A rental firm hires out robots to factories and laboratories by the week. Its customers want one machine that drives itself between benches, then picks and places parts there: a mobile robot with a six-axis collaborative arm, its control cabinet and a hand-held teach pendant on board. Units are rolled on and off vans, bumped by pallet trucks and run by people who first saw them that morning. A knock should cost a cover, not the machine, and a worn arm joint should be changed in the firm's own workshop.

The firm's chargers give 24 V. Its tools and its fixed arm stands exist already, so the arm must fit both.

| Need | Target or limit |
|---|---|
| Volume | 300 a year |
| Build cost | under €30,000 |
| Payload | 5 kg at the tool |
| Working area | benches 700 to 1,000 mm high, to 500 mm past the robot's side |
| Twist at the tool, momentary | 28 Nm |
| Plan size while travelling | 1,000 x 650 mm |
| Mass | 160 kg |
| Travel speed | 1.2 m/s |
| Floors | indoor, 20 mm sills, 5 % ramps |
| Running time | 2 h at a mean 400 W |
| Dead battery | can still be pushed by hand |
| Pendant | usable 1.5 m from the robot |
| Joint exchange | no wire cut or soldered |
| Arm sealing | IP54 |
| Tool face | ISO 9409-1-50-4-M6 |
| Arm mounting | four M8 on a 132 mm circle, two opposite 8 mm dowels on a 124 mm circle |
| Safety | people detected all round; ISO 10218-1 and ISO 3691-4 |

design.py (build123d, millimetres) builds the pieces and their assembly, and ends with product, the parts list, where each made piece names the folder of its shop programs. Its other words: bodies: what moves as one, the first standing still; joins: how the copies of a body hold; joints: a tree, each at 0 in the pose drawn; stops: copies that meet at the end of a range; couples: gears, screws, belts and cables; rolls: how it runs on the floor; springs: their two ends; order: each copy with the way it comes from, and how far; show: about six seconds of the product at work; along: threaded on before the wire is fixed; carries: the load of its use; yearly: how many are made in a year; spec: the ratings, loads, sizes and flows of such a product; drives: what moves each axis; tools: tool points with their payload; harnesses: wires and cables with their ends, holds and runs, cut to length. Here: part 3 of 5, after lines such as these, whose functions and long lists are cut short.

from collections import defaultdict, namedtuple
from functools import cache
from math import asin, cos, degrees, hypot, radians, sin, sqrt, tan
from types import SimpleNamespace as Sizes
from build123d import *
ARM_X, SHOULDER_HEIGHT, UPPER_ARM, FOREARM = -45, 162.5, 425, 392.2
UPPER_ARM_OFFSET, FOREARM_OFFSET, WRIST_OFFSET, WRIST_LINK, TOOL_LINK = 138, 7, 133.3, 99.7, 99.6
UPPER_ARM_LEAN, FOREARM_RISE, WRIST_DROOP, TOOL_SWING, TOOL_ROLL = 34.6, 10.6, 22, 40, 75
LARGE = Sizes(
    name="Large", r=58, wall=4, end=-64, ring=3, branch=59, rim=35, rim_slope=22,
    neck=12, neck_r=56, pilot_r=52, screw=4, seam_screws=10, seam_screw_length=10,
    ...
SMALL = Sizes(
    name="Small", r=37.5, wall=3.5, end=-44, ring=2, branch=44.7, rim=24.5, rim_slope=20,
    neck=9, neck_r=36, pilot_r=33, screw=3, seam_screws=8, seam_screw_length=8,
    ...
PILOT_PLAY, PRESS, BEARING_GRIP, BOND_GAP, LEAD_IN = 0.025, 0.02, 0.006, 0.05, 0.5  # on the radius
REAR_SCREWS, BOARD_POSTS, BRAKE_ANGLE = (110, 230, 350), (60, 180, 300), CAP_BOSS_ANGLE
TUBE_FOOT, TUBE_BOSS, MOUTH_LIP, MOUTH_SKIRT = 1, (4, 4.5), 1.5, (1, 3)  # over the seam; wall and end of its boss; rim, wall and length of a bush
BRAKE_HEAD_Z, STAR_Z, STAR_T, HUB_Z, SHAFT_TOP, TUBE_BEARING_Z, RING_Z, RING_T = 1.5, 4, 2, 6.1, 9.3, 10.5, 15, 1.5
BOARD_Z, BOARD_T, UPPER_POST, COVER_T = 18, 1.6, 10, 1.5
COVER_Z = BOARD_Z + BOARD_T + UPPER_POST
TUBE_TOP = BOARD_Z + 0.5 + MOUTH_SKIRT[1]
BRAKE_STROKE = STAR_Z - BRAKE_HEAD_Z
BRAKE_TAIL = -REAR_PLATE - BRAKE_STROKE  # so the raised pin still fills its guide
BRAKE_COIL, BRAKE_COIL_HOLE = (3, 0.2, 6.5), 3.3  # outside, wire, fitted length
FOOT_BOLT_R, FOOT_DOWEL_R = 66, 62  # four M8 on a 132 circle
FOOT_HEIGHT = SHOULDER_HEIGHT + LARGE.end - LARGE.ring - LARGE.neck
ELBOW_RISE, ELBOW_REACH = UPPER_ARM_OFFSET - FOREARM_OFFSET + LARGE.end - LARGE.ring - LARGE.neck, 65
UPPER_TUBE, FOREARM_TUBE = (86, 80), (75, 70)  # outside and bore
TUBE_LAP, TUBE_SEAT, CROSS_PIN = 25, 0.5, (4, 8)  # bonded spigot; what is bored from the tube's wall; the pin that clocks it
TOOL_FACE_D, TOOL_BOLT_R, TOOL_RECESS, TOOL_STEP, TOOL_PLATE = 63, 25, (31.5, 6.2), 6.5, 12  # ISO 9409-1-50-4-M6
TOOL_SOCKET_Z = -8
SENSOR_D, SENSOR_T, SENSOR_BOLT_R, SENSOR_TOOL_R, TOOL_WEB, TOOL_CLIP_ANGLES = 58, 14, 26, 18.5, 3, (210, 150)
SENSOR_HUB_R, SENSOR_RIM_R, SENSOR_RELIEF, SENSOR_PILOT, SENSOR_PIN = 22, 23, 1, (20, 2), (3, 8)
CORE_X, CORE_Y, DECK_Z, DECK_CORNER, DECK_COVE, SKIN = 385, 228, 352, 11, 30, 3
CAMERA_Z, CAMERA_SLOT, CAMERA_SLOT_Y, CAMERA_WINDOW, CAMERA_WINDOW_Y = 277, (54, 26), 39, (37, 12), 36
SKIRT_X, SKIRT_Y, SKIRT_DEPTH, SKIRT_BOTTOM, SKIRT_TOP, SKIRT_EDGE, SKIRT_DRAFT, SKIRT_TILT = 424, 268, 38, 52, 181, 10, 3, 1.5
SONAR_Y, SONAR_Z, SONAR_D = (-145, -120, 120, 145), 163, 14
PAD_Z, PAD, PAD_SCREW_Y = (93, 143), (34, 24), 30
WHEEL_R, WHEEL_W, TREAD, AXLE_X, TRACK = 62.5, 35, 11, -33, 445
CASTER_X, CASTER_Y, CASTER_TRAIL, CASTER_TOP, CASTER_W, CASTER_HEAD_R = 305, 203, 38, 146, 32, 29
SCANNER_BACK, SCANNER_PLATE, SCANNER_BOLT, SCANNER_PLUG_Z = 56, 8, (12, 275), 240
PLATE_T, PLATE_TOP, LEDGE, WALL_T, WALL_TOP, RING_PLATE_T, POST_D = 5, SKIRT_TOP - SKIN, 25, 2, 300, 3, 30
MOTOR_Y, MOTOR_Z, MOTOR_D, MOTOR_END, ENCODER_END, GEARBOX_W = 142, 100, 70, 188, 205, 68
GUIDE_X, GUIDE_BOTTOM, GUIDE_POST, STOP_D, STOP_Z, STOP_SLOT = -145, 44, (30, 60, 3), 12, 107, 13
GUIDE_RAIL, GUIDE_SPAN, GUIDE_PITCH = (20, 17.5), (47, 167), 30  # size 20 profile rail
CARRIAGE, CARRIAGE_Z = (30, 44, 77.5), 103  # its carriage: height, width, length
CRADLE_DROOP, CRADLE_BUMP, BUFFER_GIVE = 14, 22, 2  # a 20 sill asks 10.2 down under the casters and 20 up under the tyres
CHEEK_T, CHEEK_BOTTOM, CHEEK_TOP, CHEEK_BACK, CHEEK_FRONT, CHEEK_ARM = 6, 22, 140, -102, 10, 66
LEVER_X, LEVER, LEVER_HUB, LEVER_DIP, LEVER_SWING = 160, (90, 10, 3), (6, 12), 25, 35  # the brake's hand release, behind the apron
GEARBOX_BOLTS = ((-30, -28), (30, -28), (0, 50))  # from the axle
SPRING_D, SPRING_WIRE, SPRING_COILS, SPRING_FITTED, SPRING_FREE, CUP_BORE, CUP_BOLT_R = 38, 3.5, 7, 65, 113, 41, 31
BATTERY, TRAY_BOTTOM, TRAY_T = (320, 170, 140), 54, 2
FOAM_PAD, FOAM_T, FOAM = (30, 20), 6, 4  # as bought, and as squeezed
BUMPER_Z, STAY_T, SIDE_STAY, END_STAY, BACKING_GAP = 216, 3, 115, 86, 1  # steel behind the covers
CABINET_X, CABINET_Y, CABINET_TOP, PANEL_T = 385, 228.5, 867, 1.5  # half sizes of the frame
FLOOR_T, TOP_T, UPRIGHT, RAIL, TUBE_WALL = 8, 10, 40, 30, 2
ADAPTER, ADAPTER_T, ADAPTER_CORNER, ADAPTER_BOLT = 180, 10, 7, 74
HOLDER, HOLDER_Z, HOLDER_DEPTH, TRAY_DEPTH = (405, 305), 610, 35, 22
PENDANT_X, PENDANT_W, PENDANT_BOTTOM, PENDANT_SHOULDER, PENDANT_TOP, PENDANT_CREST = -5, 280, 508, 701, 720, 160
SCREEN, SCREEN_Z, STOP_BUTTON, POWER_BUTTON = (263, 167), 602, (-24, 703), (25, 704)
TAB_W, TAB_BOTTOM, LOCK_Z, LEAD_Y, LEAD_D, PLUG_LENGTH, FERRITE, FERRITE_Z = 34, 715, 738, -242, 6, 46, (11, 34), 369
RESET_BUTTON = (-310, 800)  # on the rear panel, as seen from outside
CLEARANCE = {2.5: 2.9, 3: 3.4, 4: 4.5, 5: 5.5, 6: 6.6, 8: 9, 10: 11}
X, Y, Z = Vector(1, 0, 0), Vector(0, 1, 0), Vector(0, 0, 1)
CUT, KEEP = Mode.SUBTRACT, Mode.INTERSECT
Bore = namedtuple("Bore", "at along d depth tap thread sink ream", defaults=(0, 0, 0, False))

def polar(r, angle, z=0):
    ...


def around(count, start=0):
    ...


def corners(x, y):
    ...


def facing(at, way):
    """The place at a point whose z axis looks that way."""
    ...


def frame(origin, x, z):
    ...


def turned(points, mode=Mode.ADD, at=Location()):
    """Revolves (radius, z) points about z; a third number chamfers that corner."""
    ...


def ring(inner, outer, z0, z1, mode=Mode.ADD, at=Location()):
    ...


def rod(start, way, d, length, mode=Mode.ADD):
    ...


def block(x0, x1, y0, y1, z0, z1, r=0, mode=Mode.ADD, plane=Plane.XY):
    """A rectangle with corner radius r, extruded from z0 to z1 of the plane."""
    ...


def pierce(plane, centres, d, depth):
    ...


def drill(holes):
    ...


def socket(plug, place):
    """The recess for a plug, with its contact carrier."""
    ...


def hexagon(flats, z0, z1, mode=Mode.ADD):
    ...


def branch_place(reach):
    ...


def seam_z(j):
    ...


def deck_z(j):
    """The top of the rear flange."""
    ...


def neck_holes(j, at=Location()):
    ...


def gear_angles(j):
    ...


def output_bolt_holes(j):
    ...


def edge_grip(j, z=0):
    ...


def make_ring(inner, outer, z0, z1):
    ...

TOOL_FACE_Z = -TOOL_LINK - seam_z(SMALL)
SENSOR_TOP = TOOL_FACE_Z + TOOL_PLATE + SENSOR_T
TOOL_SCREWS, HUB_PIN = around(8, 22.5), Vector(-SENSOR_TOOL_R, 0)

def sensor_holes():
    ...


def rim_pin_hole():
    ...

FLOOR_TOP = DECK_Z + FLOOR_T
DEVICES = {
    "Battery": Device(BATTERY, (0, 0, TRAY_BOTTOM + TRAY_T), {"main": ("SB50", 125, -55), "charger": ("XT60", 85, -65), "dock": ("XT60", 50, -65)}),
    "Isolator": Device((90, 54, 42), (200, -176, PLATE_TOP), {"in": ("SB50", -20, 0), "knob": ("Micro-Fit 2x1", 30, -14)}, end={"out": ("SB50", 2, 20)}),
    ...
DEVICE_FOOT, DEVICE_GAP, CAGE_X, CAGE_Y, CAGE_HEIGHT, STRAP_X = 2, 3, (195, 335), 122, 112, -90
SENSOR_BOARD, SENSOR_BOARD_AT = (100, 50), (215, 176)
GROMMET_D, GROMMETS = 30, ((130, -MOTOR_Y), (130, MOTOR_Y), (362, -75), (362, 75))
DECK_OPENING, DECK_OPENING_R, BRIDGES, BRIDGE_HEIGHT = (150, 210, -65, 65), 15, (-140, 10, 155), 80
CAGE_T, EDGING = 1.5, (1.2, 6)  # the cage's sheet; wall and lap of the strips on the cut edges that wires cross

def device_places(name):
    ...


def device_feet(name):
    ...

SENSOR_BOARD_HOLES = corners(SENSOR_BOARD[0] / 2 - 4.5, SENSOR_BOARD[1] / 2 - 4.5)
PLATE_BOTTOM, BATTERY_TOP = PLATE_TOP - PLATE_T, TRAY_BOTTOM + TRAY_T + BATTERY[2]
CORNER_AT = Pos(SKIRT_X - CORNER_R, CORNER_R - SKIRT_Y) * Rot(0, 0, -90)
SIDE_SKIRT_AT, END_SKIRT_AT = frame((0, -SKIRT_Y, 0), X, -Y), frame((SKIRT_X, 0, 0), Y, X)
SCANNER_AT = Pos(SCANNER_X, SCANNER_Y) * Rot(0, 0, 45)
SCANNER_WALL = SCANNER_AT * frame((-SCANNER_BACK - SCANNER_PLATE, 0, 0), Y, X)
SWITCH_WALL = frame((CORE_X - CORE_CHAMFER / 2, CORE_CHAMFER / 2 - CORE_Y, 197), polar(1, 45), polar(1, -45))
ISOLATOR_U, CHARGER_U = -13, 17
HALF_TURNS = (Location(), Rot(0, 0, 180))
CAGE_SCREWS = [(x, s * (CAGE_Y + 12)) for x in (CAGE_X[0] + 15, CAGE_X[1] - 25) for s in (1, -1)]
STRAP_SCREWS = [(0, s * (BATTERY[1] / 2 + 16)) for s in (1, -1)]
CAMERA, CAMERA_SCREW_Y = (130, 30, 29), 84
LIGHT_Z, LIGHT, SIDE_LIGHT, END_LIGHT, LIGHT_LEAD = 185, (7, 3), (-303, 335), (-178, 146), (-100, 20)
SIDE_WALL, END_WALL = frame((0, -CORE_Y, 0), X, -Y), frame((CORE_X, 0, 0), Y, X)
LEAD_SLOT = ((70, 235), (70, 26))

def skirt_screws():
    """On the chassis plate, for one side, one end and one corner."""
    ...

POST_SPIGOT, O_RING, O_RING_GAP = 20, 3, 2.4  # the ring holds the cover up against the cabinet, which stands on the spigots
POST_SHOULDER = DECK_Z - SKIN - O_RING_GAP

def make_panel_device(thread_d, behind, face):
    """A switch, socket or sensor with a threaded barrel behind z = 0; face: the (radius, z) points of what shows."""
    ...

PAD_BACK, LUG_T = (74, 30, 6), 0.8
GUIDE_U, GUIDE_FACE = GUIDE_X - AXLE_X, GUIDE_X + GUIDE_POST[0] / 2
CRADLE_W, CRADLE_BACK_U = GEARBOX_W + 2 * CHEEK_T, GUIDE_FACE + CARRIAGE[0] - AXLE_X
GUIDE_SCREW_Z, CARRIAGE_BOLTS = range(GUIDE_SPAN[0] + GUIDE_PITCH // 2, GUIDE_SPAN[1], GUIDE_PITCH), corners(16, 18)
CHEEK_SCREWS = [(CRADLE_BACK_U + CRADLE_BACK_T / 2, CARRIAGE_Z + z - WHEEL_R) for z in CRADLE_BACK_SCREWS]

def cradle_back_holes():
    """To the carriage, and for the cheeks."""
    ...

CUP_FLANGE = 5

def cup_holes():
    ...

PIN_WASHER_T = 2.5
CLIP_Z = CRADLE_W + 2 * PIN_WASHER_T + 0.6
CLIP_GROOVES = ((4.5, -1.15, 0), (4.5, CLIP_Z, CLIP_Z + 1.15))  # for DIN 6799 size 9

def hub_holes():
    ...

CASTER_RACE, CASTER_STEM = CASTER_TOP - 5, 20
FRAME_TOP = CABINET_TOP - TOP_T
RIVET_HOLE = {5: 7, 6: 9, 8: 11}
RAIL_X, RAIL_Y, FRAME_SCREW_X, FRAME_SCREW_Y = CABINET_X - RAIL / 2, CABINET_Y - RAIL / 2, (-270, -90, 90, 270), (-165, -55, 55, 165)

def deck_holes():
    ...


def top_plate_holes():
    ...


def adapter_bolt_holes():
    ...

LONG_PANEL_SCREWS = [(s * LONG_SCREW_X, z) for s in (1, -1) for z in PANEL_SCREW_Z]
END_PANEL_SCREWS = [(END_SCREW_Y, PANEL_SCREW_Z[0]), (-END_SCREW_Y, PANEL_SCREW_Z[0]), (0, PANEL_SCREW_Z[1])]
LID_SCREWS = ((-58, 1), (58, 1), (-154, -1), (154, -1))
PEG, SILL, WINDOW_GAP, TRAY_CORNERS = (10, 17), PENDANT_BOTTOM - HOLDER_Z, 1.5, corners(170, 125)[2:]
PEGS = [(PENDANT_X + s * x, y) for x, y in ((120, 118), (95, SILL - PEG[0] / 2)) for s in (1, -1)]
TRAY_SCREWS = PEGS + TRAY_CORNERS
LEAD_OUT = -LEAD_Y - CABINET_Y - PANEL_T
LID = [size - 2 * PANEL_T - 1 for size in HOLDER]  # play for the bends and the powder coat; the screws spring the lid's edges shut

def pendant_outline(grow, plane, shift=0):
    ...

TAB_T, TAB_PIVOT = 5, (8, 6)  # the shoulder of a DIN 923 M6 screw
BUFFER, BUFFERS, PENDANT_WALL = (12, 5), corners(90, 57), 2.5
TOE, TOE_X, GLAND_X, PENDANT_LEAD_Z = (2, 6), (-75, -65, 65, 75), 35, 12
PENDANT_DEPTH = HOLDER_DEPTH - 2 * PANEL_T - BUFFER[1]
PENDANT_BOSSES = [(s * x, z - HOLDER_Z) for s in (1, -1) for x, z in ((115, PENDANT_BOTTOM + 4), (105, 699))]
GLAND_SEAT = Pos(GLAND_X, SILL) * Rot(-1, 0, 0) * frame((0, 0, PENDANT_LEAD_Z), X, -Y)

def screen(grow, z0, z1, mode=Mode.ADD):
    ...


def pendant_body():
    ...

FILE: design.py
def pendant_room():
    """What the mould's core forms: the hollow, the holes of the bosses, and the openings."""
    inside = PENDANT_DEPTH - PENDANT_WALL
    with BuildPart() as room:
        extrude(pendant_outline(-PENDANT_WALL, Plane.XY), inside, dir=Z, taper=1)
        for p in PENDANT_BOSSES:
            turned([(1.15, inside - 12), (2.9, inside - 12), (3.05, inside), (1.05, inside)], CUT, Pos(*p))
        screen(0, inside, PENDANT_DEPTH)
        for x, z in (STOP_BUTTON, POWER_BUTTON):
            rod((x, z - HOLDER_Z, inside), Z, 16.3, PENDANT_WALL)
    return room.part


def pendant_holes():
    return [Bore(GLAND_SEAT.position, -Plane(GLAND_SEAT).z_dir, 12.5, 4)]


def make_pendant_shell():
    body, room = pendant_body(), pendant_room()
    with BuildPart() as part:
        add(body)
        add(room, mode=CUT)
        drill(pendant_holes())
    return part.part


def make_pendant_back():
    with BuildPart() as part:
        extrude(pendant_outline(0, Plane.XY), PANEL_T, dir=-Z)
        pierce(Plane.XY, PENDANT_BOSSES, 3.4, -PANEL_T)
    return part.part


DISPLAY_INSET, SCREEN_Y = 14, SCREEN_Z - HOLDER_Z + 1
DISPLAY_SOCKETS = {plug: frame((x, SCREEN_Y + s * (SCREEN[1] / 2 - DISPLAY_INSET), z), X, Y * s)
                   for plug, x, s, z in (("JST PH 8", GLAND_X, -1, PENDANT_LEAD_Z), ("JST GH 4", STOP_BUTTON[0], 1, 12), ("JST GH 2", POWER_BUTTON[0], 1, 12))}


def make_touch_display():
    inside = PENDANT_DEPTH - PENDANT_WALL
    with BuildPart() as part:
        screen(-DISPLAY_INSET, 1, inside - 2)
        screen(3, inside - 2, inside)
        screen(-0.3, inside, PENDANT_DEPTH - 0.5)
        for plug, at in DISPLAY_SOCKETS.items():
            socket(plug, at)
    return part.part


def make_stop_button():
    """Its head is dished in the middle, and fluted for the twist that releases it."""
    body = make_panel_device(16, 20, [(17.5, 0), (17.5, 1.5), (14, 1.5), (14, 8), (11, 8), (11, 9), (15, 11), (15, 20, 2), (7, 20), (6, 19), (0, 19)])
    with BuildPart() as part:
        add(body)
        for a in around(8):
            rod(polar(16.5, a, 9), Z, 5, 11, CUT)
    return part.part


def make_power_button():
    return make_panel_device(16, 20, [(9, 0), (9, 2, 1), (6, 2), (6, 1.2), (0, 1.2)])


RESET_SOCKET = Pos(0, 0, -20) * Rot(180, 0, 0)


def make_reset_button():
    body = make_power_button()
    with BuildPart() as part:
        add(body)
        socket("Micro-Fit 2x1", RESET_SOCKET)
    return part.part


def make_strain_relief():
    with BuildPart() as part:
        turned([(0, -6), (6, -6), (6, 5), (7.5, 5), (7.5, 13), (5, 16), (0, 16)])
        hexagon(15, 0, 3.5)
        rod((0, 0, -6), Z, LEAD_D, 22, CUT)
    return part.part


SOCKET_BEHIND = 8
P_CLIPS = {"Lead clip": (LEAD_D, 2.4, 9, 4), "Tool clip": (1.6, 1.6, 4.8, 3)}  # bore, both tabs, from screw to wires, screw


def make_pendant_socket():
    return make_panel_device(12, SOCKET_BEHIND, [(7.5, 0), (7.5, 8, LEAD_IN), (6, 8), (6, 1), (0, 1)])


def make_pendant_plug():
    ribs = [p for z in range(18, 42, 6) for p in ((9, z), (9, z + 4), (7.5, z + 4), (7.5, z + 6))]
    with BuildPart() as part:
        turned([(0, 2), (6, 2, LEAD_IN), (6, 8), (7.5, 8, LEAD_IN), (7.5, 18), *ribs, (9, 42), (9, PLUG_LENGTH, 1), (0, PLUG_LENGTH)])
    return part.part


def make_p_clip(bore, t, reach, size):
    half = size + 0.5
    with BuildPart() as part:
        block(-reach, half, -half, half, 0, t)
        for d, mode in ((bore + t, Mode.ADD), (bore, CUT)):
            rod((-reach, -half, (bore + t) / 2), Y, d, 2 * half, mode)
        pierce(Plane.XY, [(0, 0)], CLEARANCE[size], t)
    return part.part


# ================================================================ standard parts
CAP_HEADS = {2.5: (4.5, 2), 3: (5.5, 2.5), 4: (7, 3), 5: (8.5, 4), 6: (10, 5), 8: (13, 6)}  # head, key
BUTTON_HEADS = {3: (5.7, 2), 4: (7.6, 2.5), 5: (9.5, 3), 6: (10.5, 4)}
SUNK_KEYS = {3: 2, 4: 2.5, 5: 3, 6: 4, 8: 5, 10: 6}
NUTS = {3: (5.5, 2.4), 4: (7, 3.2), 5: (8, 4.7), 6: (10, 5.2)}  # flats, height


def make_cap_screw(d, length):
    head, key = CAP_HEADS[d]
    with BuildPart() as part:
        turned([(0, -length), (d / 2, -length, 0.1 * d), (d / 2, 0), (head / 2, 0), (head / 2, d, 0.09 * d), (0, d)])
        hexagon(key, 0.45 * d, d, CUT)
    return part.part


def make_button_screw(d, length):
    (head, key), high = BUTTON_HEADS[d], 0.55 * d
    with BuildPart() as part:
        turned([(0, -length), (d / 2, -length, 0.1 * d), (d / 2, 0), (head / 2, 0), (head / 2, 0.15 * high), (0.45 * head, 0.4 * high), (0.2 * head + 0.3, high), (0, high)])
        hexagon(key, 0.4 * high, high, CUT)
    return part.part


def make_sunk_screw(d, length):
    with BuildPart() as part:
        turned([(0, -length), (d / 2, -length, 0.1 * d), (d / 2, -0.62 * d), (1.12 * d, 0), (0, 0)])
        hexagon(SUNK_KEYS[d], -0.44 * d, 0, CUT)
    return part.part


def make_nut(d):
    with BuildPart() as part:
        hexagon(NUTS[d][0], 0, NUTS[d][1])
        rod((0, 0, 0), Z, d, d, CUT)
    return part.part


def make_lock_nut(d):
    nut, (flats, high) = make_nut(d), NUTS[d]
    with BuildPart() as part:
        add(nut)
        turned([(d / 2, high), (0.47 * flats, high), (0.4 * flats, high + 0.3 * d), (d / 2, high + 0.3 * d)])
    return part.part


WASHERS = {6: (6.4, 22, 2), 8: (8.4, 16, 1.6), 12: (13, 24, PIN_WASHER_T)}  # bore, outside, thickness
LOCK_WASHER_T = 0.7
SHIMS = {8: (14, 0.3)}  # DIN 988: outside, thickness
CLINCH = {3: (6.3, 1.5, 4.2), 4: (7.9, 2, 5.4)}  # body, height, shank


def make_washer(d):
    return make_ring(WASHERS[d][0] / 2, WASHERS[d][1] / 2, 0, WASHERS[d][2])


def make_lock_washer():
    return make_ring(3.2, 5, 0, LOCK_WASHER_T)


def make_wave_washer():
    return make_ring(4.2, 8, 0, 0.5)


def make_shim(d):
    return make_ring(d / 2 + 0.05, SHIMS[d][0] / 2, 0, SHIMS[d][1])


def make_shoulder_screw():
    r, length = TAB_PIVOT[0] / 2, TAB_PIVOT[1]
    with BuildPart() as part:
        turned([(0, -9), (3, -9, 0.6), (3, 0), (r, 0), (r, length), (6.5, length), (6.5, length + 3.1, LEAD_IN), (0, length + 3.1)])
        block(-7, 7, -0.8, 0.8, length + 1.6, length + 4, 0, CUT)
    return part.part


def make_clinch_nut(d):
    body, high, shank = CLINCH[d]
    with BuildPart() as part:
        turned([(d / 2, -0.9), (shank / 2, -0.9), (shank / 2, 0), (body / 2, 0), (body / 2, high), (d / 2, high)])
    return part.part


def make_rivet_nut(d):
    return make_ring(d / 2, RIVET_HOLE[d] / 2, -1.5 * d - 4, 0)


def make_panel_nut(d):
    with BuildPart() as part:
        hexagon(d + 3, 0, 3)
        rod((0, 0, 0), Z, d, 3, CUT)
    return part.part


def make_dowel(d=8, length=18):
    with BuildPart() as part:
        turned([(0, 0), (d / 2, 0, d / 10), (d / 2, length, d / 10), (0, length)])
    return part.part


def make_circlip():
    with BuildPart() as part:
        ring(4.5, 9.25, 0, 1.1)
        block(0, 10, -3.8, 3.8, 0, 1.1, 0, CUT)
    return part.part


def make_tapping_screw():
    with BuildPart() as part:
        turned([(0, -25), (0.3, -25), (1.45, -22.7), (1.45, 0), (2.75, 0), (2.75, 2.4, 1), (0, 2.4)])
        hexagon(2, 1.1, 2.4, CUT)
    return part.part


TIE_MOUNT_T, SADDLE = 5, 1.5


def make_tie_mount(bore=0):
    """bore: that of the tube to which its base is curved."""
    with BuildPart() as part:
        if bore:
            rod((-9.5, 0, bore / 2 - SADDLE), X, bore, 19)
            block(-9.5, 9.5, -9.5, 9.5, -SADDLE, 0, 2, KEEP)
        block(-9.5, 9.5, -9.5, 9.5, 0, 1.5, 2)
        block(-4.5, 4.5, -2.5, 2.5, 1.5, TIE_MOUNT_T)
        block(-2.5, 2.5, -2.5, 2.5, 1.5, 3.6, 0, CUT)
    return part.part


def make_buffer():
    d, high = BUFFER
    with BuildPart() as part:
        turned([(0, -high), (0.42 * d, -high), (d / 2, 0), (0, 0)])
    return part.part


def make_light(span):
    with BuildPart() as part:
        block(*span, LIGHT_Z - LIGHT[0] / 2, LIGHT_Z + LIGHT[0] / 2, 0, LIGHT[1])
    return part.part


# ================================================================ where the copies go
PLACES, BODIES, PIECES = defaultdict(list), defaultdict(list, base=[]), {}

JOINS, JOINTS, STOPS, COUPLES, DRIVES, SPRINGS, ORDER, HARNESSES = [], [], [], [], [], [], [], []
SCREW_STANDARDS = {"Cap": "ISO4762", "Button": "ISO7380", "Sunk": "ISO10642"}  # all are bought with a nylon locking patch


def point(place, p=(0, 0, 0)):
    return (place * Pos(Vector(p))).position


def way(place, d=Z):
    return point(place, d) - point(place)


def fit(piece, body, place=Location()):
    """Notes one more copy of a piece, and gives its name."""
    PLACES[piece].append(place)
    BODIES[body].append(f"{piece}-{len(PLACES[piece])}")
    return BODIES[body][-1]


def put(steps, names, side=None, travel=60):
    """A step of the order of assembly; travel is a length, or a length and then a second move."""
    route = {} if side is None else {"path": [Vector(side) * travel[0], travel[1]]} if isinstance(travel, tuple) else {"from": side, "travel": travel}
    steps.append({"put": [names] if isinstance(names, str) else names} | route)
    return names


def put_group(steps, name, inner, side=None, travel=60):
    steps.append({"group": name, "steps": inner})
    put(steps, "@" + name, side, travel)


def screw(steps, kind, d, length, body, places, travel=0):
    """Screws at these places; those that point the same way go in at one step."""
    piece, rows = f"{kind} screw M{d}x{length}", defaultdict(list)
    PIECES[piece] = {"bought": f"{SCREW_STANDARDS[kind]} M{d}x{length}", "finish": "blackened steel"}
    for place in places:
        rows[tuple(round(v, 6) for v in way(place))].append(fit(piece, body, place))
    return [name for side, names in rows.items() for name in put(steps, names, side, travel or length + 2)]


def heads(place, holes):
    """Where the screws of these clearance holes bear."""
    size = {d: m for m, d in CLEARANCE.items()}
    return [place * facing(h.at + h.along * (h.sink and h.sink / 2 - 1.12 * size[h.d]), -h.along) for h in holes]


def join(a, b, how):
    JOINS.append([a, b, how])


def hinge(name, on, moves, at, axis, **more):
    JOINTS.append({"name": name, "type": "hinge", "on": on, "moves": moves, "at": at, "axis": axis} | more)


def copies(piece, shape):
    return [place * shape for place in PLACES[piece]]


# ---------------------------------------------------------------- base
FLIP = Rot(180, 0, 0)
WHEELS = []


def weld(steps, piece, body, place, to, side, travel=60):
    name = put(steps, fit(piece, body, place), side, travel)
    for other in to:
        join(name, other, "weld")
    return name


def clinch(steps, size, sheet, places, travel=5):
    for place in places:
        join(put(steps, fit(f"Clinch nut M{size}", "base", place), way(place), travel), sheet, "press")


def panel_mount(steps, piece, size, place, wall, travel=22, nut_first=False):
    """A device goes in from the front, and its nut on from behind."""
    nut = fit(f"Panel nut M{size}", "base", place * Pos(0, 0, -wall) * FLIP)
    if nut_first:
        steps.append({"put": [nut], "path": [way(place, Z * -8), Y * 110, Z * 140]})
    put(steps, fit(piece, "base", place), way(place), 35)
    if not nut_first:
        put(steps, nut, -way(place), travel)


def build_chassis():
    """MIG welded in a jig, then powder coated."""
    steps = []
    plate = put(steps, fit("Chassis plate", "base"))
    posts = [weld(steps, "Load post", "base", Pos(x, y), [plate], Z) for x, y in corners(CASTER_X, CASTER_Y)]
    walls = [weld(steps, piece, "base", turn, [plate], Z, 180) for piece, turn in zip(("Front wall", "Rear wall"), HALF_TURNS)]
    join(*walls, "weld")
    weld(steps, "Top ring", "base", Location(), posts + walls, Z)
    weld(steps, "Battery tray", "base", Pos(0, 0, TRAY_BOTTOM), [plate], -Z)
    for turn, post, s in zip(HALF_TURNS, posts[::2], (-1, 1)):
        weld(steps, "Scanner guard", "base", turn, [post], -Z)
        weld(steps, "Guide post", "base", Pos(GUIDE_X, s * MOTOR_Y), [plate], -Z)
    for turn, wall in zip(HALF_TURNS, walls):
        weld(steps, "Scanner hoop", "base", turn, walls, way(turn, polar(1, 45)))
        for piece, face, u in (("Side bumper", SIDE_SKIRT_AT, SIDE_STAY), ("End bumper", END_SKIRT_AT, END_STAY)):
            weld(steps, piece, "base", turn, [wall], way(turn * face))
            for s in (1, -1):
                weld(steps, "Skirt stay", "base", turn * face * frame((s * u + STAY_T / 2, 0, 0), Z, -X), [plate], -Z)
    put_group(ORDER, "chassis", steps)
    clinch(ORDER, 4, walls[0], [END_WALL * Pos(s * CAMERA_SCREW_Y, CAMERA_Z, -WALL_T) * FLIP for s in (1, -1)], (40, Z * 100))  # down through the top ring
    put(ORDER, [fit("Grommet", "base", Pos(x, y, PLATE_BOTTOM)) for x, y in GROMMETS], -Z, 15)
    put(ORDER, fit("Slot grommet", "base", SIDE_WALL * Pos(*LEAD_SLOT[0], -WALL_T)), -Y, 15)


def build_drive(side, s):
    cradle, wheel, out, at = f"{side} cradle", f"{side} wheel", Y * s, Pos(AXLE_X, s * MOTOR_Y, WHEEL_R)
    face, top = frame((AXLE_X, s * (TRACK + WHEEL_W) / 2, WHEEL_R), X, out), at * Pos(0, 0, CHEEK_TOP + CHEEK_T - WHEEL_R)
    release, lever = f"{side} brake release", frame((LEVER_X, s * MOTOR_Y, MOTOR_Z), out, X * s) * Rot(0, 0, -LEVER_DIP)
    guide, steps, tyre = Pos(GUIDE_FACE, s * MOTOR_Y), [], []
    web = put(steps, fit("Cradle web", cradle, top * Pos(0, 0, -CHEEK_T)))
    weld(steps, "Spring seat", cradle, top, [web], Z)
    for k in (s, -s):  # only the outer cheek is welded, so the gearbox sets the cradle's width
        cheek = weld(steps, "Cradle cheek", cradle, at * frame((0, k * (GEARBOX_W + CHEEK_T) / 2 + CHEEK_T / 2, 0), X, -Y), [web] if k == s else [], Y * k)
        if k == s:
            back = guide * Pos(CARRIAGE[0], 0, CARRIAGE_Z)
            put(steps, fit("Cradle back", cradle, back), -out)
            put(steps, [fit("Guide rail", "base", guide), fit("Guide carriage", cradle, guide * Pos(0, 0, CARRIAGE_Z))], -X)
            screw(steps, "Cap", 5, 16, cradle, heads(back, cradle_back_holes()[0]), 120)
            motor, shaft, handle = put(steps, [fit("Gearmotor", cradle, at), fit("Output shaft", wheel, face), fit("Release lever", release, lever)], -Z, 140)
        screw(steps, "Button", 6, 16, cradle, [at * facing((x, k * CRADLE_W / 2, z), Y * k) for x, z in GEARBOX_BOLTS])
        screw(steps, "Button", 5, 16, cradle, [at * facing((x, k * CRADLE_W / 2, z), Y * k) for x, z in CHEEK_SCREWS])
        join(buffer := put(steps, fit("Buffer", cradle, top * Pos(0, k * CRADLE_W / 2 - k * 4) * FLIP), Z), web, "glue")
    studs = heads(Pos(AXLE_X, s * MOTOR_Y), cup_holes())  # long enough for their nuts to draw the free spring down
    screw(ORDER, "Button", 5, 50, "base", [p * Pos(0, 0, -CUP_FLANGE - PLATE_T) * FLIP for p in studs])
    put_group(ORDER, cradle, steps, -Z, 140)
    screw(ORDER, "Cap", 6, 12, "base", [guide * facing((-GUIDE_POST[2], 0, z), -X) for z in GUIDE_SCREW_Z], 45)
    stop = Pos(GUIDE_X, s * MOTOR_Y, STOP_Z)
    place = stop * frame(out * CLIP_Z / 2, X, -out)
    for k in (1, -1):  # they bridge the stop slot, and give the clips a full face
        put(ORDER, fit("Washer M12", "base", stop * facing(Y * k * CLIP_Z / 2, Y * -k)), -X, 40)
    pin = put(ORDER, fit("Cradle pin", "base", place), out, 100)
    for _, groove, _ in CLIP_GROOVES:
        join(put(ORDER, fit("Circlip", "base", place * Pos(0, 0, groove + 0.025)), -X, 25), pin, "snap")
    spring = put(ORDER, fit("Wheel spring", "base", top), Z, 200)
    put(ORDER, fit("Spring cup", "base", Pos(AXLE_X, s * MOTOR_Y)), Z, 180)
    put(ORDER, [fit("Lock nut M5", "base", p) for p in studs], Z, 160)
    put(ORDER, fit("Wheel key", wheel, face), X, 10)
    rim = put(tyre, fit("Wheel rim", wheel, face))
    tyre.append({"put": [tread := fit("Tyre", wheel, face)], "in_place": "poured"})  # moulded onto the rim in a press
    join(tread, rim, "overmould")
    put(tyre, fit("Wheel hub", wheel, face), out)
    screw(tyre, "Button", 5, 16, wheel, heads(face, hub_holes()))
    put_group(ORDER, wheel, tyre, out)
    put(ORDER, fit("Washer M6", wheel, face), out)
    put(ORDER, fit("Lock washer M6", wheel, face * Pos(0, 0, WASHERS[6][2])), out)
    screw(ORDER, "Button", 6, 16, wheel, [face * Pos(0, 0, WASHERS[6][2] + LOCK_WASHER_T)])
    JOINTS.append({"name": cradle, "type": "slide", "on": "base", "moves": cradle, "at": point(guide, (GUIDE_RAIL[1] / 2, 0, CARRIAGE_Z)), "axis": Z, "range": [-CRADLE_DROOP, CRADLE_BUMP]})
    hinge(wheel, cradle, wheel, point(at), Y)
    hinge(release, cradle, release, point(lever), way(lever), range=[0, LEVER_SWING], holds_by=[handle, motor])
    STOPS.extend([{"joint": cradle, "at": -CRADLE_DROOP, "between": [cheek, pin]}, {"joint": cradle, "at": CRADLE_BUMP, "between": [buffer, "Chassis plate-1"]}])
    STOPS.extend({"joint": release, "at": end, "between": [handle, motor]} for end in (0, LEVER_SWING))
    SPRINGS.append({"copy": spring, "from": [cradle, point(top)], "to": ["base", point(top, Z * SPRING_FITTED)]})
    DRIVES.append({"joint": wheel, "by": [motor, shaft], "rated": 9, "peak": 27, "speed": 1380, "brake": True})
    WHEELS.append([wheel, tread])


def build_caster(k, at):
    fork, wheel, axle = f"caster {k} swivel", f"caster {k} wheel", at * frame((-CASTER_TRAIL, 0, WHEEL_R), X, Y)
    *_, tyre = put(ORDER, [fit("Caster head", "base", at), fit("Caster fork", fork, at), fit("Caster wheel", wheel, axle), fit("Caster tyre", wheel, axle)], -Z, 30)
    hinge(fork, "base", fork, point(at, Z * CASTER_RACE), Z)
    hinge(wheel, fork, wheel, point(axle), Y)
    WHEELS.append([wheel, tyre])


# Where the tie mounts are stuck, and the angle of the wires across them
TIE_MOUNTS = {"Chassis plate-1": (PLATE_TOP, {"sonars": (358, -25, 90), "sensors": (348, 135, 120), "motor": (178, -30, 90), "encoder": (198, 0, 90),
                                              "rear light": (-345, 60, 90), "left light": (-60, 195, 0), "right light": (30, -195, 0), "cross light": (176, 70, 90)}),
              "Floor plate-1": (FLOOR_TOP, {"relay": (245, 5, 0)}), "Side rail-2": (HOLDER_Z + RAIL / 2, {"reset": (260, RAIL_Y, 0)}),
              "Arm controller-1": (FLOOR_TOP + DEVICES["Arm controller"].size[2], {"bus": (105, 0, 0), "riser": (10, 0, 0), "bus data": (105, -25, 0), "riser data": (10, -25, 0)})}
TIES = {}


def stick_mounts(carrier):
    z, spots = TIE_MOUNTS[carrier]
    for name, (x, y, angle) in spots.items():
        place = Pos(x, y, z) * Rot(0, 0, angle)
        TIES[name] = fit("Tie mount", "base", place), place
        ORDER.append({"put": [TIES[name][0]], "path": [Z * 100, Vector(x, y) * -0.2, Z * 100]})
        join(TIES[name][0], carrier, "glue")


def mount_devices(z):
    for name, d in DEVICES.items():
        if d.at[2] == z:
            put(ORDER, [fit(name, "base", at) for at in device_places(name)], Z, 200)
            screw(ORDER, "Cap", 4, 8, "base", [at * Pos(x, y, DEVICE_FOOT) for at in device_places(name) for x, y in device_feet(name)], 450)


def build_base():
    build_chassis()
    build_drive("right", -1)
    build_drive("left", 1)
    for k, (x, y) in enumerate(corners(CASTER_X, CASTER_Y), 1):
        build_caster(k, Pos(x, y))
    for turn, wall in zip(HALF_TURNS, ("Front wall-1", "Rear wall-1")):
        put(ORDER, fit("Scanner plate", "base", turn * SCANNER_WALL), way(turn * SCANNER_WALL), (20, Z * 150))  # both come down through the hoop
        put(ORDER, fit("Scanner", "base", turn * SCANNER_AT), way(turn * SCANNER_WALL), (1, Z * 150))
        screw(ORDER, "Cap", 6, 20, "base", [turn * SCANNER_WALL * Pos(s * SCANNER_BOLT[0], SCANNER_BOLT[1], -WALL_T) * FLIP for s in (1, -1)], (80, Z * 60))
        for piece, face in (("Side light", SIDE_WALL), ("End light", END_WALL)):
            join(put(ORDER, fit(piece, "base", turn * face), way(turn * face)), wall, "glue")
    panel_mount(ORDER, "Isolator knob", 22, SWITCH_WALL * Pos(ISOLATOR_U, 0), WALL_T, nut_first=True)
    panel_mount(ORDER, "Charge socket", 16, SWITCH_WALL * Pos(CHARGER_U, 0), WALL_T, (90, Z * 140))
    camera = END_WALL * Pos(0, CAMERA_Z)
    for s in (1, -1):
        join(put(ORDER, fit("Foam pad", "base", camera * Pos(s * CAMERA_WINDOW_Y, 0)), X), "Front wall-1", "glue")
    put(ORDER, fit("Camera", "base", camera * Pos(0, 0, FOAM)), X)
    put(ORDER, fit("Camera bracket", "base", camera), X)
    screw(ORDER, "Button", 4, 8, "base", [camera * Pos(s * CAMERA_SCREW_Y, 0, 1.5) for s in (1, -1)])
    mount_devices(DEVICES["Battery"].at[2])
    for s in (1, -1):
        join(put(ORDER, fit("Foam pad", "base", Pos(STRAP_X, s * (BATTERY[1] / 2 - 15), BATTERY_TOP)), Z), "Battery-1", "glue")
    put(ORDER, fit("Battery strap", "base", Pos(STRAP_X, 0, PLATE_TOP)), Z, 180)
    screw(ORDER, "Button", 4, 8, "base", [Pos(STRAP_X, y, PLATE_TOP + 1.5) for _, y in STRAP_SCREWS], 150)
    put(ORDER, [fit("Cable bridge", "base", Pos(x, 0, PLATE_TOP)) for x in BRIDGES], Z, 180)
    screw(ORDER, "Button", 4, 8, "base", [Pos(x, y, PLATE_TOP + 2) for x in BRIDGES for _, y in STRAP_SCREWS], 150)
    mount_devices(PLATE_TOP)
    stick_mounts("Chassis plate-1")
    posts = [Pos(*SENSOR_BOARD_AT, PLATE_TOP) * Pos(*p) for p in SENSOR_BOARD_HOLES]
    put(ORDER, [fit("Large cover standoff", "base", p) for p in posts], Z, 20)
    ORDER.append({"put": [fit("Sensor board", "base", Pos(*SENSOR_BOARD_AT, PLATE_TOP + UPPER_POST))], "path": [[0, 0, 70], [0, -40, 0], [0, 0, 120]]})
    screw(ORDER, "Cap", 3, 6, "base", [p * Pos(0, 0, UPPER_POST + BOARD_T) for p in posts], 150)

    front = []
    put(front, fit("Front skirt", "base", END_SKIRT_AT))
    for y in SONAR_Y:
        panel_mount(front, "Sonar", 12, END_SKIRT_AT * Pos(y, SONAR_Z), SKIN)
    for z in PAD_Z:
        put(front, fit("Docking pad", "base", END_SKIRT_AT * Pos(0, z, -SKIN)), -X)
        screw(front, "Button", 4, 8, "base", [END_SKIRT_AT * Pos(s * PAD_SCREW_Y, z) for s in (1, -1)])
        screw(front, "Button", 4, 6, "base", [END_SKIRT_AT * Pos(0, z, -SKIN - PAD_BACK[2] - LUG_T) * FLIP])
    put_group(ORDER, "front skirt", front, X)
    put(ORDER, fit("Rear skirt", "base", HALF_TURNS[1] * END_SKIRT_AT), -X)
    for turn in HALF_TURNS:
        put(ORDER, fit("Side skirt", "base", turn * SIDE_SKIRT_AT), way(turn, -Y))
        put(ORDER, fit("Corner skirt", "base", turn * CORNER_AT), way(turn, polar(1, -45)))
        screw(ORDER, "Button", 4, 8, "base", [turn * p * Pos(0, 0, SKIRT_TOP) for p in skirt_screws()], (15, way(turn, (70, -70, 0))))
    edged = []
    cage = put(edged, fit("Electronics cage", "base", Pos(0, 0, PLATE_TOP)))
    for x, turn in zip(CAGE_X, HALF_TURNS):
        join(put(edged, fit("Cage edging", "base", Pos(x, 0, PLATE_TOP) * turn), way(turn, -X), 15), cage, "glue")
    ORDER.extend([{"group": "cage", "steps": edged}, {"put": ["@cage"], "path": [[0, 0, 4], [-20, 0, 0], [0, 0, 180]]}])
    screw(ORDER, "Button", 4, 8, "base", [Pos(x, y, PLATE_TOP + CAGE_T) for x, y in CAGE_SCREWS], 150)
    put(ORDER, [fit("O-ring", "base", Pos(x, y, POST_SHOULDER + O_RING_GAP / 2)) for x, y in corners(CASTER_X, CASTER_Y)], Z, 15)
    put(ORDER, fit("Top cover", "base"), Z, 150)


# ---------------------------------------------------------------- cabinet and pendant
FOOT_AT = Pos(ARM_X, 0, CABINET_TOP + ADAPTER_T)
LONG_FACE, END_FACE = frame((0, -CABINET_Y, 0), X, -Y), frame((CABINET_X, 0, 0), Y, X)
PANELS = [("Pendant panel", LONG_FACE, LONG_PANEL_SCREWS), ("Rear panel", HALF_TURNS[1] * LONG_FACE, LONG_PANEL_SCREWS),
          *[("End panel", turn * END_FACE, END_PANEL_SCREWS) for turn in HALF_TURNS]]
HOLDER_AT = LONG_FACE * Pos(0, HOLDER_Z, PANEL_T)
RESET_AT = HALF_TURNS[1] * LONG_FACE * Pos(*RESET_BUTTON, PANEL_T)
PENDANT_AT = HOLDER_AT * Pos(PENDANT_X, 0, HOLDER_DEPTH - PENDANT_DEPTH)
SOCKET_AT = HOLDER_AT * frame((PENDANT_X, -HOLDER[1] / 2, LEAD_OUT), X, -Y)
CLIP_AT = HOLDER_AT * Pos(*TRAY_CORNERS[0], PANEL_T) * Rot(0, 0, 45)


def build_frame():
    """MIG welded in a jig, powder coated, then given its rivet nuts."""
    steps, low, high = [], FLOOR_TOP + RAIL / 2, FRAME_TOP - RAIL / 2
    spots = corners(CABINET_X - UPRIGHT / 2, CABINET_Y - UPRIGHT / 2)
    uprights = put(steps, [fit("Upright", "base", Pos(x, y) * Rot(0, 0, a)) for (x, y), a in zip(spots, around(4))])
    tops, ends = [], []
    for turn, long_pair, end_pair in zip(HALF_TURNS, (uprights[2:], uprights[:2]), (uprights[::3], uprights[1:3])):
        weld(steps, "Side rail", "base", turn * frame((0, -RAIL_Y, HOLDER_Z), Y, X), long_pair, way(turn, -Y))
        weld(steps, "Bottom end rail", "base", turn * frame((CABINET_X - RAIL / 2, 0, low), X, -Y), end_pair, -Z)
        tops.append(weld(steps, "Top rail", "base", turn * frame((0, -RAIL_Y, high), Y, X), long_pair, Z))
        ends.append(weld(steps, "Top end rail", "base", turn * frame((CABINET_X - RAIL / 2, 0, high), X, -Y), end_pair, Z))
    beams = [weld(steps, "Arm beam", "base", frame((ARM_X + s * ADAPTER_BOLT, 0, high), X, -Y), tops, Z) for s in (-1, 1)]
    nuts = [(6, Pos(x, s * RAIL_Y, FRAME_TOP), tops[s > 0]) for x in FRAME_SCREW_X for s in (1, -1)]
    nuts += [(8, Pos(ARM_X + x, y, FRAME_TOP), beams[x > 0]) for x, y in corners(ADAPTER_BOLT, ADAPTER_BOLT)]
    for _, face, screws in PANELS:
        for u, z in screws:
            p = point(face, (u, z))
            nuts.append((5, face * Pos(u, z), min(zip(spots, uprights), key=lambda pair: (Vector(pair[0]) - p).length)[1] if u else ends[p.X < 0]))
    for size, place, tube in nuts:
        join(put(steps, fit(f"Rivet nut M{size}", "base", place), way(place), 20), tube, "crimp")
    put_group(ORDER, "frame", steps, Z, 450)


def build_cabinet():
    put(ORDER, fit("Floor plate", "base"), Z)
    screw(ORDER, "Sunk", 10, 25, "base", heads(Location(), deck_holes()))
    put(ORDER, fit("Deck grommet", "base"), Z, 20)
    mount_devices(FLOOR_TOP)
    stick_mounts("Floor plate-1")
    stick_mounts("Arm controller-1")
    build_frame()
    stick_mounts("Side rail-2")
    for s in (1, -1):
        seats, route = [Pos(s * RAIL_X, y, FLOOR_TOP + TUBE_WALL) for y in FRAME_SCREW_Y], (50, X * s * 60)
        put(ORDER, [fit("Lock washer M6", "base", p) for p in seats], Z, route)
        screw(ORDER, "Cap", 6, 10, "base", [p * Pos(0, 0, LOCK_WASHER_T) for p in seats], route)
    put(ORDER, fit("Top plate", "base"), Z)
    screw(ORDER, "Sunk", 6, 25, "base", heads(Location(), top_plate_holes()))
    adapter = put(ORDER, fit("Adapter plate", "base", FOOT_AT), Z)
    screw(ORDER, "Sunk", 8, 35, "base", heads(FOOT_AT, adapter_bolt_holes()))
    for a in (90, 270):
        join(put(ORDER, fit("Dowel", "base", FOOT_AT * Pos(polar(FOOT_DOWEL_R, a, -ADAPTER_T))), Z), adapter, "press")


def hang_panel(piece, face, screws):
    steps = []
    panel = put(steps, fit(piece, "base", face))
    if face is LONG_FACE:
        clinch(steps, 4, panel, [face * Pos(x, HOLDER_Z + y) * FLIP for x, y in TRAY_SCREWS])
    if piece == "Rear panel":
        panel_mount(steps, "Reset button", 16, RESET_AT, PANEL_T)
    put_group(ORDER, f"hung {panel}", steps, way(face))
    screw(ORDER, "Button", 5, 16, "base", [face * Pos(u, z, PANEL_T) for u, z in screws])


def build_pendant():
    lid, pendant, pivot = [], [], HOLDER_AT * Pos(0, LOCK_Z - HOLDER_Z, HOLDER_DEPTH)
    holder = put(ORDER, fit("Holder tray", "base", HOLDER_AT), -Y)
    pegs = put(ORDER, [fit("Holder peg", "base", HOLDER_AT * Pos(x, y, PANEL_T)) for x, y in PEGS], -Y)
    screw(ORDER, "Button", 4, 25, "base", [HOLDER_AT * Pos(x, y, PANEL_T + PEG[1]) for x, y in PEGS])
    put(ORDER, fit("Lead clip", "base", CLIP_AT), -Y)
    screw(ORDER, "Button", 4, 8, "base", [CLIP_AT * Pos(0, 0, P_CLIPS["Lead clip"][1]), HOLDER_AT * Pos(*TRAY_CORNERS[1], PANEL_T)])
    for buffer in put(ORDER, [fit("Buffer", "base", HOLDER_AT * Pos(PENDANT_X + x, y, PANEL_T) * FLIP) for x, y in BUFFERS], -Y):
        join(buffer, holder, "glue")
    panel_mount(ORDER, "Pendant socket", 12, SOCKET_AT, PANEL_T)
    put(ORDER, fit("Pendant plug", "base", SOCKET_AT), -Z, 10)
    put(ORDER, fit("Ferrite", "base", Pos(PENDANT_X, LEAD_Y, FERRITE_Z)), -Y, 20)
    front = put(lid, fit("Holder lid", "base", HOLDER_AT * Pos(0, 0, HOLDER_DEPTH) * Rot(0, 180, 0)))
    clinch(lid, 3, front, [HOLDER_AT * facing((x, s * (LID[1] / 2 - PANEL_T), LEAD_OUT), Y * -s) for x, s in LID_SCREWS])
    join(put(lid, fit("Rivet nut M6", "base", pivot), -Y, 20), front, "crimp")
    put_group(ORDER, "lid", lid, -Y)
    screw(ORDER, "Button", 3, 6, "base", [HOLDER_AT * facing((x, s * HOLDER[1] / 2, LEAD_OUT), Y * s) for x, s in LID_SCREWS])

    shell = put(pendant, fit("Pendant shell", "base", PENDANT_AT))
    for piece, (x, z) in (("Stop button", STOP_BUTTON), ("Power button", POWER_BUTTON)):
        panel_mount(pendant, piece, 16, PENDANT_AT * Pos(x, z - HOLDER_Z, PENDANT_DEPTH), PENDANT_WALL)
    panel_mount(pendant, "Strain relief", 12, PENDANT_AT * GLAND_SEAT, PENDANT_WALL)
    join(put(pendant, fit("Touch display", "base", PENDANT_AT), Y), shell, "glue")
    back = put(pendant, fit("Pendant back", "base", PENDANT_AT), Y)
    put(pendant, [fit("Tapping screw", "base", PENDANT_AT * Pos(x, y, -PANEL_T) * FLIP) for x, y in PENDANT_BOSSES], Y, 15)
    ORDER.append({"group": "pendant", "steps": pendant})
    ORDER.append({"put": ["@pendant"], "turn": {"at": point(HOLDER_AT, (0, SILL, HOLDER_DEPTH - 8.5)), "axis": X, "angle": 12}, "path": [Z * 22, Y * -80]})
    for peg in pegs[2:]:
        join(back, peg, "rests")
    put(ORDER, fit("Tab shim", "base", pivot), -Y)
    tab = put(ORDER, fit("Holder tab", "holder tab", pivot * Pos(0, 0, SHIMS[8][1])), -Y)
    washer = put(ORDER, fit("Wave washer", "base", pivot * Pos(0, 0, SHIMS[8][1] + TAB_T + 0.05)), -Y)
    put(ORDER, fit("Shoulder screw", "base", pivot), -Y, 20)
    hinge("holder tab", "base", "holder tab", point(pivot), -Y, holds_by=[washer, tab])


build_base()
build_cabinet()
hang_panel(*PANELS[0])
build_pendant()


# ---------------------------------------------------------------- the arm's frames
UPPER_WAY, FORE_WAY, WRIST_WAY = Z.rotate(Axis.X, -UPPER_ARM_LEAN), -Y.rotate(Axis.X, -FOREARM_RISE), -Y.rotate(Axis.X, WRIST_DROOP)
TOOL_WAY = X * sin(radians(TOOL_SWING)) + X.cross(WRIST_WAY) * cos(radians(TOOL_SWING))
J1 = FOOT_AT * Pos(0, 0, SHOULDER_HEIGHT)
J2 = frame(point(J1) + X * UPPER_ARM_OFFSET, UPPER_WAY, X)
J3 = frame(point(J2) + UPPER_WAY * UPPER_ARM, -UPPER_WAY, X)
ELBOW_AT = frame(point(J3) + X * (FOREARM_OFFSET - UPPER_ARM_OFFSET), FORE_WAY, X)
J4 = frame(point(ELBOW_AT) + FORE_WAY * FOREARM, -FORE_WAY, -X)
FOREARM_TIES = [(name, ELBOW_AT * Rot(a, 0, 0) * frame((150, 0, FOREARM_TUBE[1] / 2 - SADDLE), X, -Z)) for name, a in (("forearm", -18), ("forearm data", 18))]
J5 = frame(point(J4) + X * (WRIST_OFFSET - FOREARM_OFFSET), -X, -WRIST_WAY)
J6 = frame(point(J5) + WRIST_WAY * WRIST_LINK, -WRIST_WAY, -TOOL_WAY)
TOOL_AT = J6 * Pos(0, 0, seam_z(SMALL)) * Rot(0, 0, TOOL_ROLL)
TOOL_CLIPS = [TOOL_AT * Pos(polar(SENSOR_BOLT_R, a, SENSOR_TOP + TOOL_WEB)) * Rot(0, 0, a + 180) for a in TOOL_CLIP_ANGLES]
LONG_BRANCH = WRIST_OFFSET - FOREARM_OFFSET + seam_z(SMALL)
ELBOW_BEND = 90 + UPPER_ARM_LEAN - FOREARM_RISE
RATIO = 101

# at: the housing's frame; seam: the frame of the neck that takes its output; link and output: the bodies of the two
Module = namedtuple("Module", "name size housing at seam link output")
MODULES = [
    Module("J1 base", LARGE, "Large housing", J1, FOOT_AT * Pos(0, 0, FOOT_HEIGHT), "shoulder", "base"),
    Module("J2 shoulder", LARGE, "Large housing", J2, J1 * branch_place(LARGE.branch), "upper arm", "shoulder"),
    Module("J3 elbow", LARGE, "Large housing", J3, ELBOW_AT * Pos(0, 0, ELBOW_RISE), "upper arm", "forearm"),
    Module("J4 wrist 1", SMALL, "Small housing", J4, J5 * branch_place(LONG_BRANCH), "forearm", "wrist 1"),
    Module("J5 wrist 2", SMALL, "Long housing", J5, J6 * branch_place(SMALL.branch), "wrist 1", "wrist 2"),
    Module("J6 wrist 3", SMALL, "Small housing", J6, TOOL_AT, "wrist 2", "wrist 3")]

def build_module(m):
    """One joint, built aside. Gives its steps and the copies that the wires reach."""
    j, up, steps, spindle, front, output, circuit, shield = m.size, way(m.at), [], [], [], [], [], []
    rotor, brake, deck = m.name + " rotor", m.name + " brake", m.at * Pos(0, 0, deck_z(m.size))
    pin_at = deck * Pos(polar(j.post_r, BRAKE_ANGLE))

    def part(piece, body, place=m.at):
        return fit(f"{j.name} {piece}", body, place)

    def circle(r, angles, z, place=m.at):
        return [place * Pos(polar(r, a, z)) * Rot(0, 0, a + 30) for a in angles]

    def bearing(into, z):
        """Gives the inner ring."""
        return put(into, [part("bearing inner", rotor, m.at * Pos(0, 0, z)), part("bearing outer", m.link, m.at * Pos(0, 0, z))], up)[0]

    def grip(into, kind, place, turn=Location()):
        return Sizes(copy=put(into, fit(f"{kind} wire grip", m.link, place * turn), way(place * turn, Y), 10), kind=kind, at=place)

    housing = put(steps, fit(m.housing, m.link, m.at))
    stator = put(steps, part("stator", m.link), up, 90)  # the rear flange pushes it home, and it cures resting on that
    join(stator, housing, "glue")
    put(steps, part("rear flange", m.link), up)
    screw(steps, "Cap", j.cap_screw, 12, m.link, circle(j.post_r, REAR_SCREWS, 0, deck))
    put(steps, part("preload spring", m.link, m.at * Pos(0, 0, j.sleeve_top - j.spigot + j.bearing[2])), -up, 100)

    shaft = put(spindle, part("motor shaft", rotor))
    magnets = put(spindle, part("rotor", rotor), up)
    join(magnets, shaft, "glue")
    join(bearing(spindle, j.sleeve_top - j.spigot), shaft, "press")
    front_flange = put(front, part("front flange", m.link))
    join(bearing(front, j.front_bearing), shaft, "press")
    join(put(front, part("bore clip", m.link, m.at * Pos(0, 0, j.front_bearing + j.bearing[2])), up, 10), front_flange, "snap")
    put_group(front, m.name + " spindle", spindle, up)  # the inner ring is backed through the seal's seat
    join(put(front, part("shaft clip", rotor, m.at * Pos(0, 0, j.front_bearing)), -up, 40), shaft, "snap")
    join(put(front, part("shaft seal", m.link, m.at * Pos(0, 0, j.front_bearing - 1.5 - j.seal[1])), -up, 40), front_flange, "press")
    put_group(steps, m.name + " front", front, -up, 110)

    gear = put(steps, [part("flexspline", m.link), part("output bearing outer", m.link), part("wave generator", rotor),
                       *[part(piece, m.output, m.seam * Pos(0, 0, -seam_z(j))) for piece in ("circular spline", "output bearing inner")]], -up)
    join(gear[2], shaft, "press")
    screw(steps, "Cap", j.screw, j.gear_bolt_length, m.link, [p * Rot(180, 0, 0) for p in circle(j.gear_bolt_r, gear_angles(j), j.race_face)])

    spring_at = pin_at * Pos(0, 0, BRAKE_TAIL - BRAKE_COIL[2])
    spring = put(steps, fit("Brake spring", m.link, spring_at), up)
    pin = put(steps, part("brake pin", brake, pin_at), up)
    # Ring, star wheel and hub are pressed on with the shaft's nose on an anvil, before the output flange covers it.
    slipper = put(steps, part("friction ring", rotor, deck * Pos(0, 0, STAR_Z)), up)
    join(slipper, shaft, "press")
    join(put(steps, part("star wheel", rotor, deck * Pos(0, 0, STAR_Z)), up), slipper, "press")  # it slips on the ring when the pin catches it at speed
    hub = put(steps, part("encoder hub", rotor, deck), up)
    join(hub, shaft, "press")

    flange = put(output, part("output flange", m.output, m.seam))
    join(put(output, part("nose seal", m.output, m.at * Pos(0, 0, j.gear_face) * FLIP), up, 10), flange, "press")
    tube = put(output, part("cable tube", m.output), up, 20)
    join(tube, flange, "press")
    join(put(output, part("mouth bush", m.output, m.seam * Pos(0, 0, TUBE_FOOT) * FLIP), -up, 10), tube, "press")
    put_group(steps, m.name + " output", output, -up, 120)
    screw(steps, "Cap", j.screw, j.out_bolt_length, m.output, heads(m.seam, output_bolt_holes(j)))
    join(put(steps, part("seal ring", m.output, m.seam * Pos(0, 0, j.neck)), -up, 20), flange, "press")  # stretched on
    steady = deck * Pos(0, 0, TUBE_BEARING_Z)
    inner, _ = put(steps, [part("tube bearing inner", m.output, steady), part("tube bearing outer", rotor, steady)], up)
    join(inner, tube, "press")
    join(put(steps, part("motor encoder ring", rotor, deck), up), hub, "glue")
    join(put(steps, part("output encoder ring", m.output, deck), up), tube, "glue")
    put(steps, [part("board standoff", m.link, p) for p in circle(j.post_r, BOARD_POSTS, 0, deck)], up)
    board = put(circuit, part("drive board", m.link, deck * Pos(0, 0, BOARD_Z)))
    grips = {"edge": grip(circuit, j.name, deck * Pos(edge_grip(j, BOARD_Z)) * Rot(0, 0, j.grip_angle - 90))}
    put_group(steps, m.name + " circuit", circuit, up)
    join(put(steps, part("mouth bush", m.output, deck * Pos(0, 0, TUBE_TOP)), up), tube, "press")
    put(steps, [part("cover standoff", m.link, p) for p in circle(j.post_r, BOARD_POSTS, BOARD_Z + BOARD_T, deck)], up)
    put(shield, part("cover plate", m.link, deck * Pos(0, 0, COVER_Z)))
    grips["tongue"] = grip(shield, "Elbow" if m.at is J3 else j.name, deck * Pos(0, 0, COVER_Z) * Rot(0, 0, 90), Pos(0, 0, BOARD_T) * Rot(180, 0, 0))
    solenoid, plunger = put(shield, [fit("Brake solenoid", m.link, pin_at), fit("Brake plunger", brake, pin_at)], -up, 10)
    put(shield, fit("Nut M3", m.link, pin_at * Pos(0, 0, COVER_Z + COVER_T)), up, 10)
    put_group(steps, m.name + " shield", shield, up)
    screw(steps, "Cap", j.cap_screw, 6, m.link, circle(j.post_r, BOARD_POSTS, COVER_Z + COVER_T, deck))

    carried = m in MODULES[:2]  # these two housings turn on their own outputs
    travel = [-160 - ELBOW_BEND, 160 - ELBOW_BEND] if m.at is J3 else [-360, 360]  # the elbow could turn 360 each way, but its links meet past 160
    hinge(m.name, *((m.output, m.link) if carried else (m.link, m.output)), point(m.at, Z * j.race_face), up, range=travel)
    hinge(rotor, m.link, rotor, point(m.at), up)
    COUPLES.append({"follows": rotor, "drive": m.name, "ratio": -RATIO if carried else RATIO, "between": [gear[2], gear[0 if carried else 3]], "unit": True})
    DRIVES.append({"joint": m.name, "by": [stator, magnets], "speed": 180, "brake": True} | ({"rated": 105, "peak": 150} if j is LARGE else {"rated": 14, "peak": 28}))  # rated: by the large motor, by the small gear
    JOINTS.append({"name": brake, "type": "slide", "on": m.link, "moves": brake, "at": point(pin_at), "axis": up, "range": [0, BRAKE_STROKE]})
    STOPS.extend([{"joint": brake, "at": 0, "between": [plunger, solenoid]}, {"joint": brake, "at": BRAKE_STROKE, "between": [pin, solenoid]}])
    DRIVES.append({"joint": brake, "by": [solenoid, plunger], "rated": 1.5, "peak": 2, "speed": 100})
    SPRINGS.append({"copy": spring, "from": [m.link, point(spring_at)], "to": [brake, point(pin_at, Z * BRAKE_TAIL)]})
    return Sizes(steps=steps, board=board, stator=stator, solenoid=solenoid, grips=grips)


def close_seam(j, place, body, name, steps, from_neck=False):
    """Brings a sub-assembly to a seam, screws it and stretches the band over the screws."""
    put_group(ORDER, name, steps, way(place) * (-1 if from_neck else 1), 30)
    screw(ORDER, "Sunk", j.screw, j.seam_screw_length, body, heads(place, neck_holes(j)))
    ORDER.append({"put": [fit(f"{j.name} band", body, place)], "in_place": "opened"})  # a closed ring, stretched over the joint


def build_tube(body, name, tube, ends, mounts=()):
    """ends: the piece, its place and its collar's height; mounts: the name and place of each tie mount."""
    steps = []
    pipe = put(steps, fit(name, body, ends[0][1] * Pos(0, 0, ends[0][2])))
    for tie, place in mounts:
        TIES[tie] = put(steps, fit("Tube tie mount", body, place), way(place), (15, way(place, -X) * 80)), place
        join(TIES[tie][0], pipe, "glue")
    for piece, place, collar in ends:
        end = put(steps, fit(piece, body, place), -way(place), 40)
        join(end, pipe, "glue")
        pin_at = place * facing((tube[0] / 2 - CROSS_PIN[1], 0, collar + TUBE_LAP / 2), X)
        join(put(steps, fit("Cross pin", body, pin_at), way(pin_at), 15), end, "press")
    return steps


def build_tool():
    steps, sensor, face = [], [], TOOL_AT * Pos(0, 0, TOOL_FACE_Z)
    housing = put(steps, fit("Tool housing", "wrist 3", TOOL_AT))
    join(put(steps, fit("Tool socket", "wrist 3", TOOL_AT * facing((SMALL.r, 0, TOOL_SOCKET_Z), X)), way(TOOL_AT, X), 15), housing, "press")
    join(put(steps, fit("Sensor pin", "wrist 3", TOOL_AT * Pos(rim_pin_hole().at) * FLIP), way(face), 15), housing, "press")
    flange = put(sensor, fit("Tool flange", "wrist 3", face))
    join(put(sensor, fit("Sensor pin", "wrist 3", face * Pos(HUB_PIN + Z * (TOOL_PLATE - SENSOR_PIN[1] / 2))), way(face), 15), flange, "press")
    put(sensor, fit("Force sensor", "wrist 3", face * Pos(0, 0, TOOL_PLATE)), way(face), 20)
    screw(sensor, "Cap", 3, 16, "wrist 3", [TOOL_AT * Pos(polar(SENSOR_TOOL_R, a, SENSOR_TOP - 4)) for a in TOOL_SCREWS])
    put_group(steps, "sensor", sensor, -way(face), 30)
    screw(steps, "Cap", 3, 8, "wrist 3", heads(TOOL_AT, sensor_holes()[len(TOOL_CLIPS):]))
    put(steps, [fit("Tool clip", "wrist 3", at) for at in TOOL_CLIPS], way(face), 30)
    screw(steps, "Cap", 3, 10, "wrist 3", [at * Pos(0, 0, P_CLIPS["Tool clip"][1]) for at in TOOL_CLIPS])
    return steps
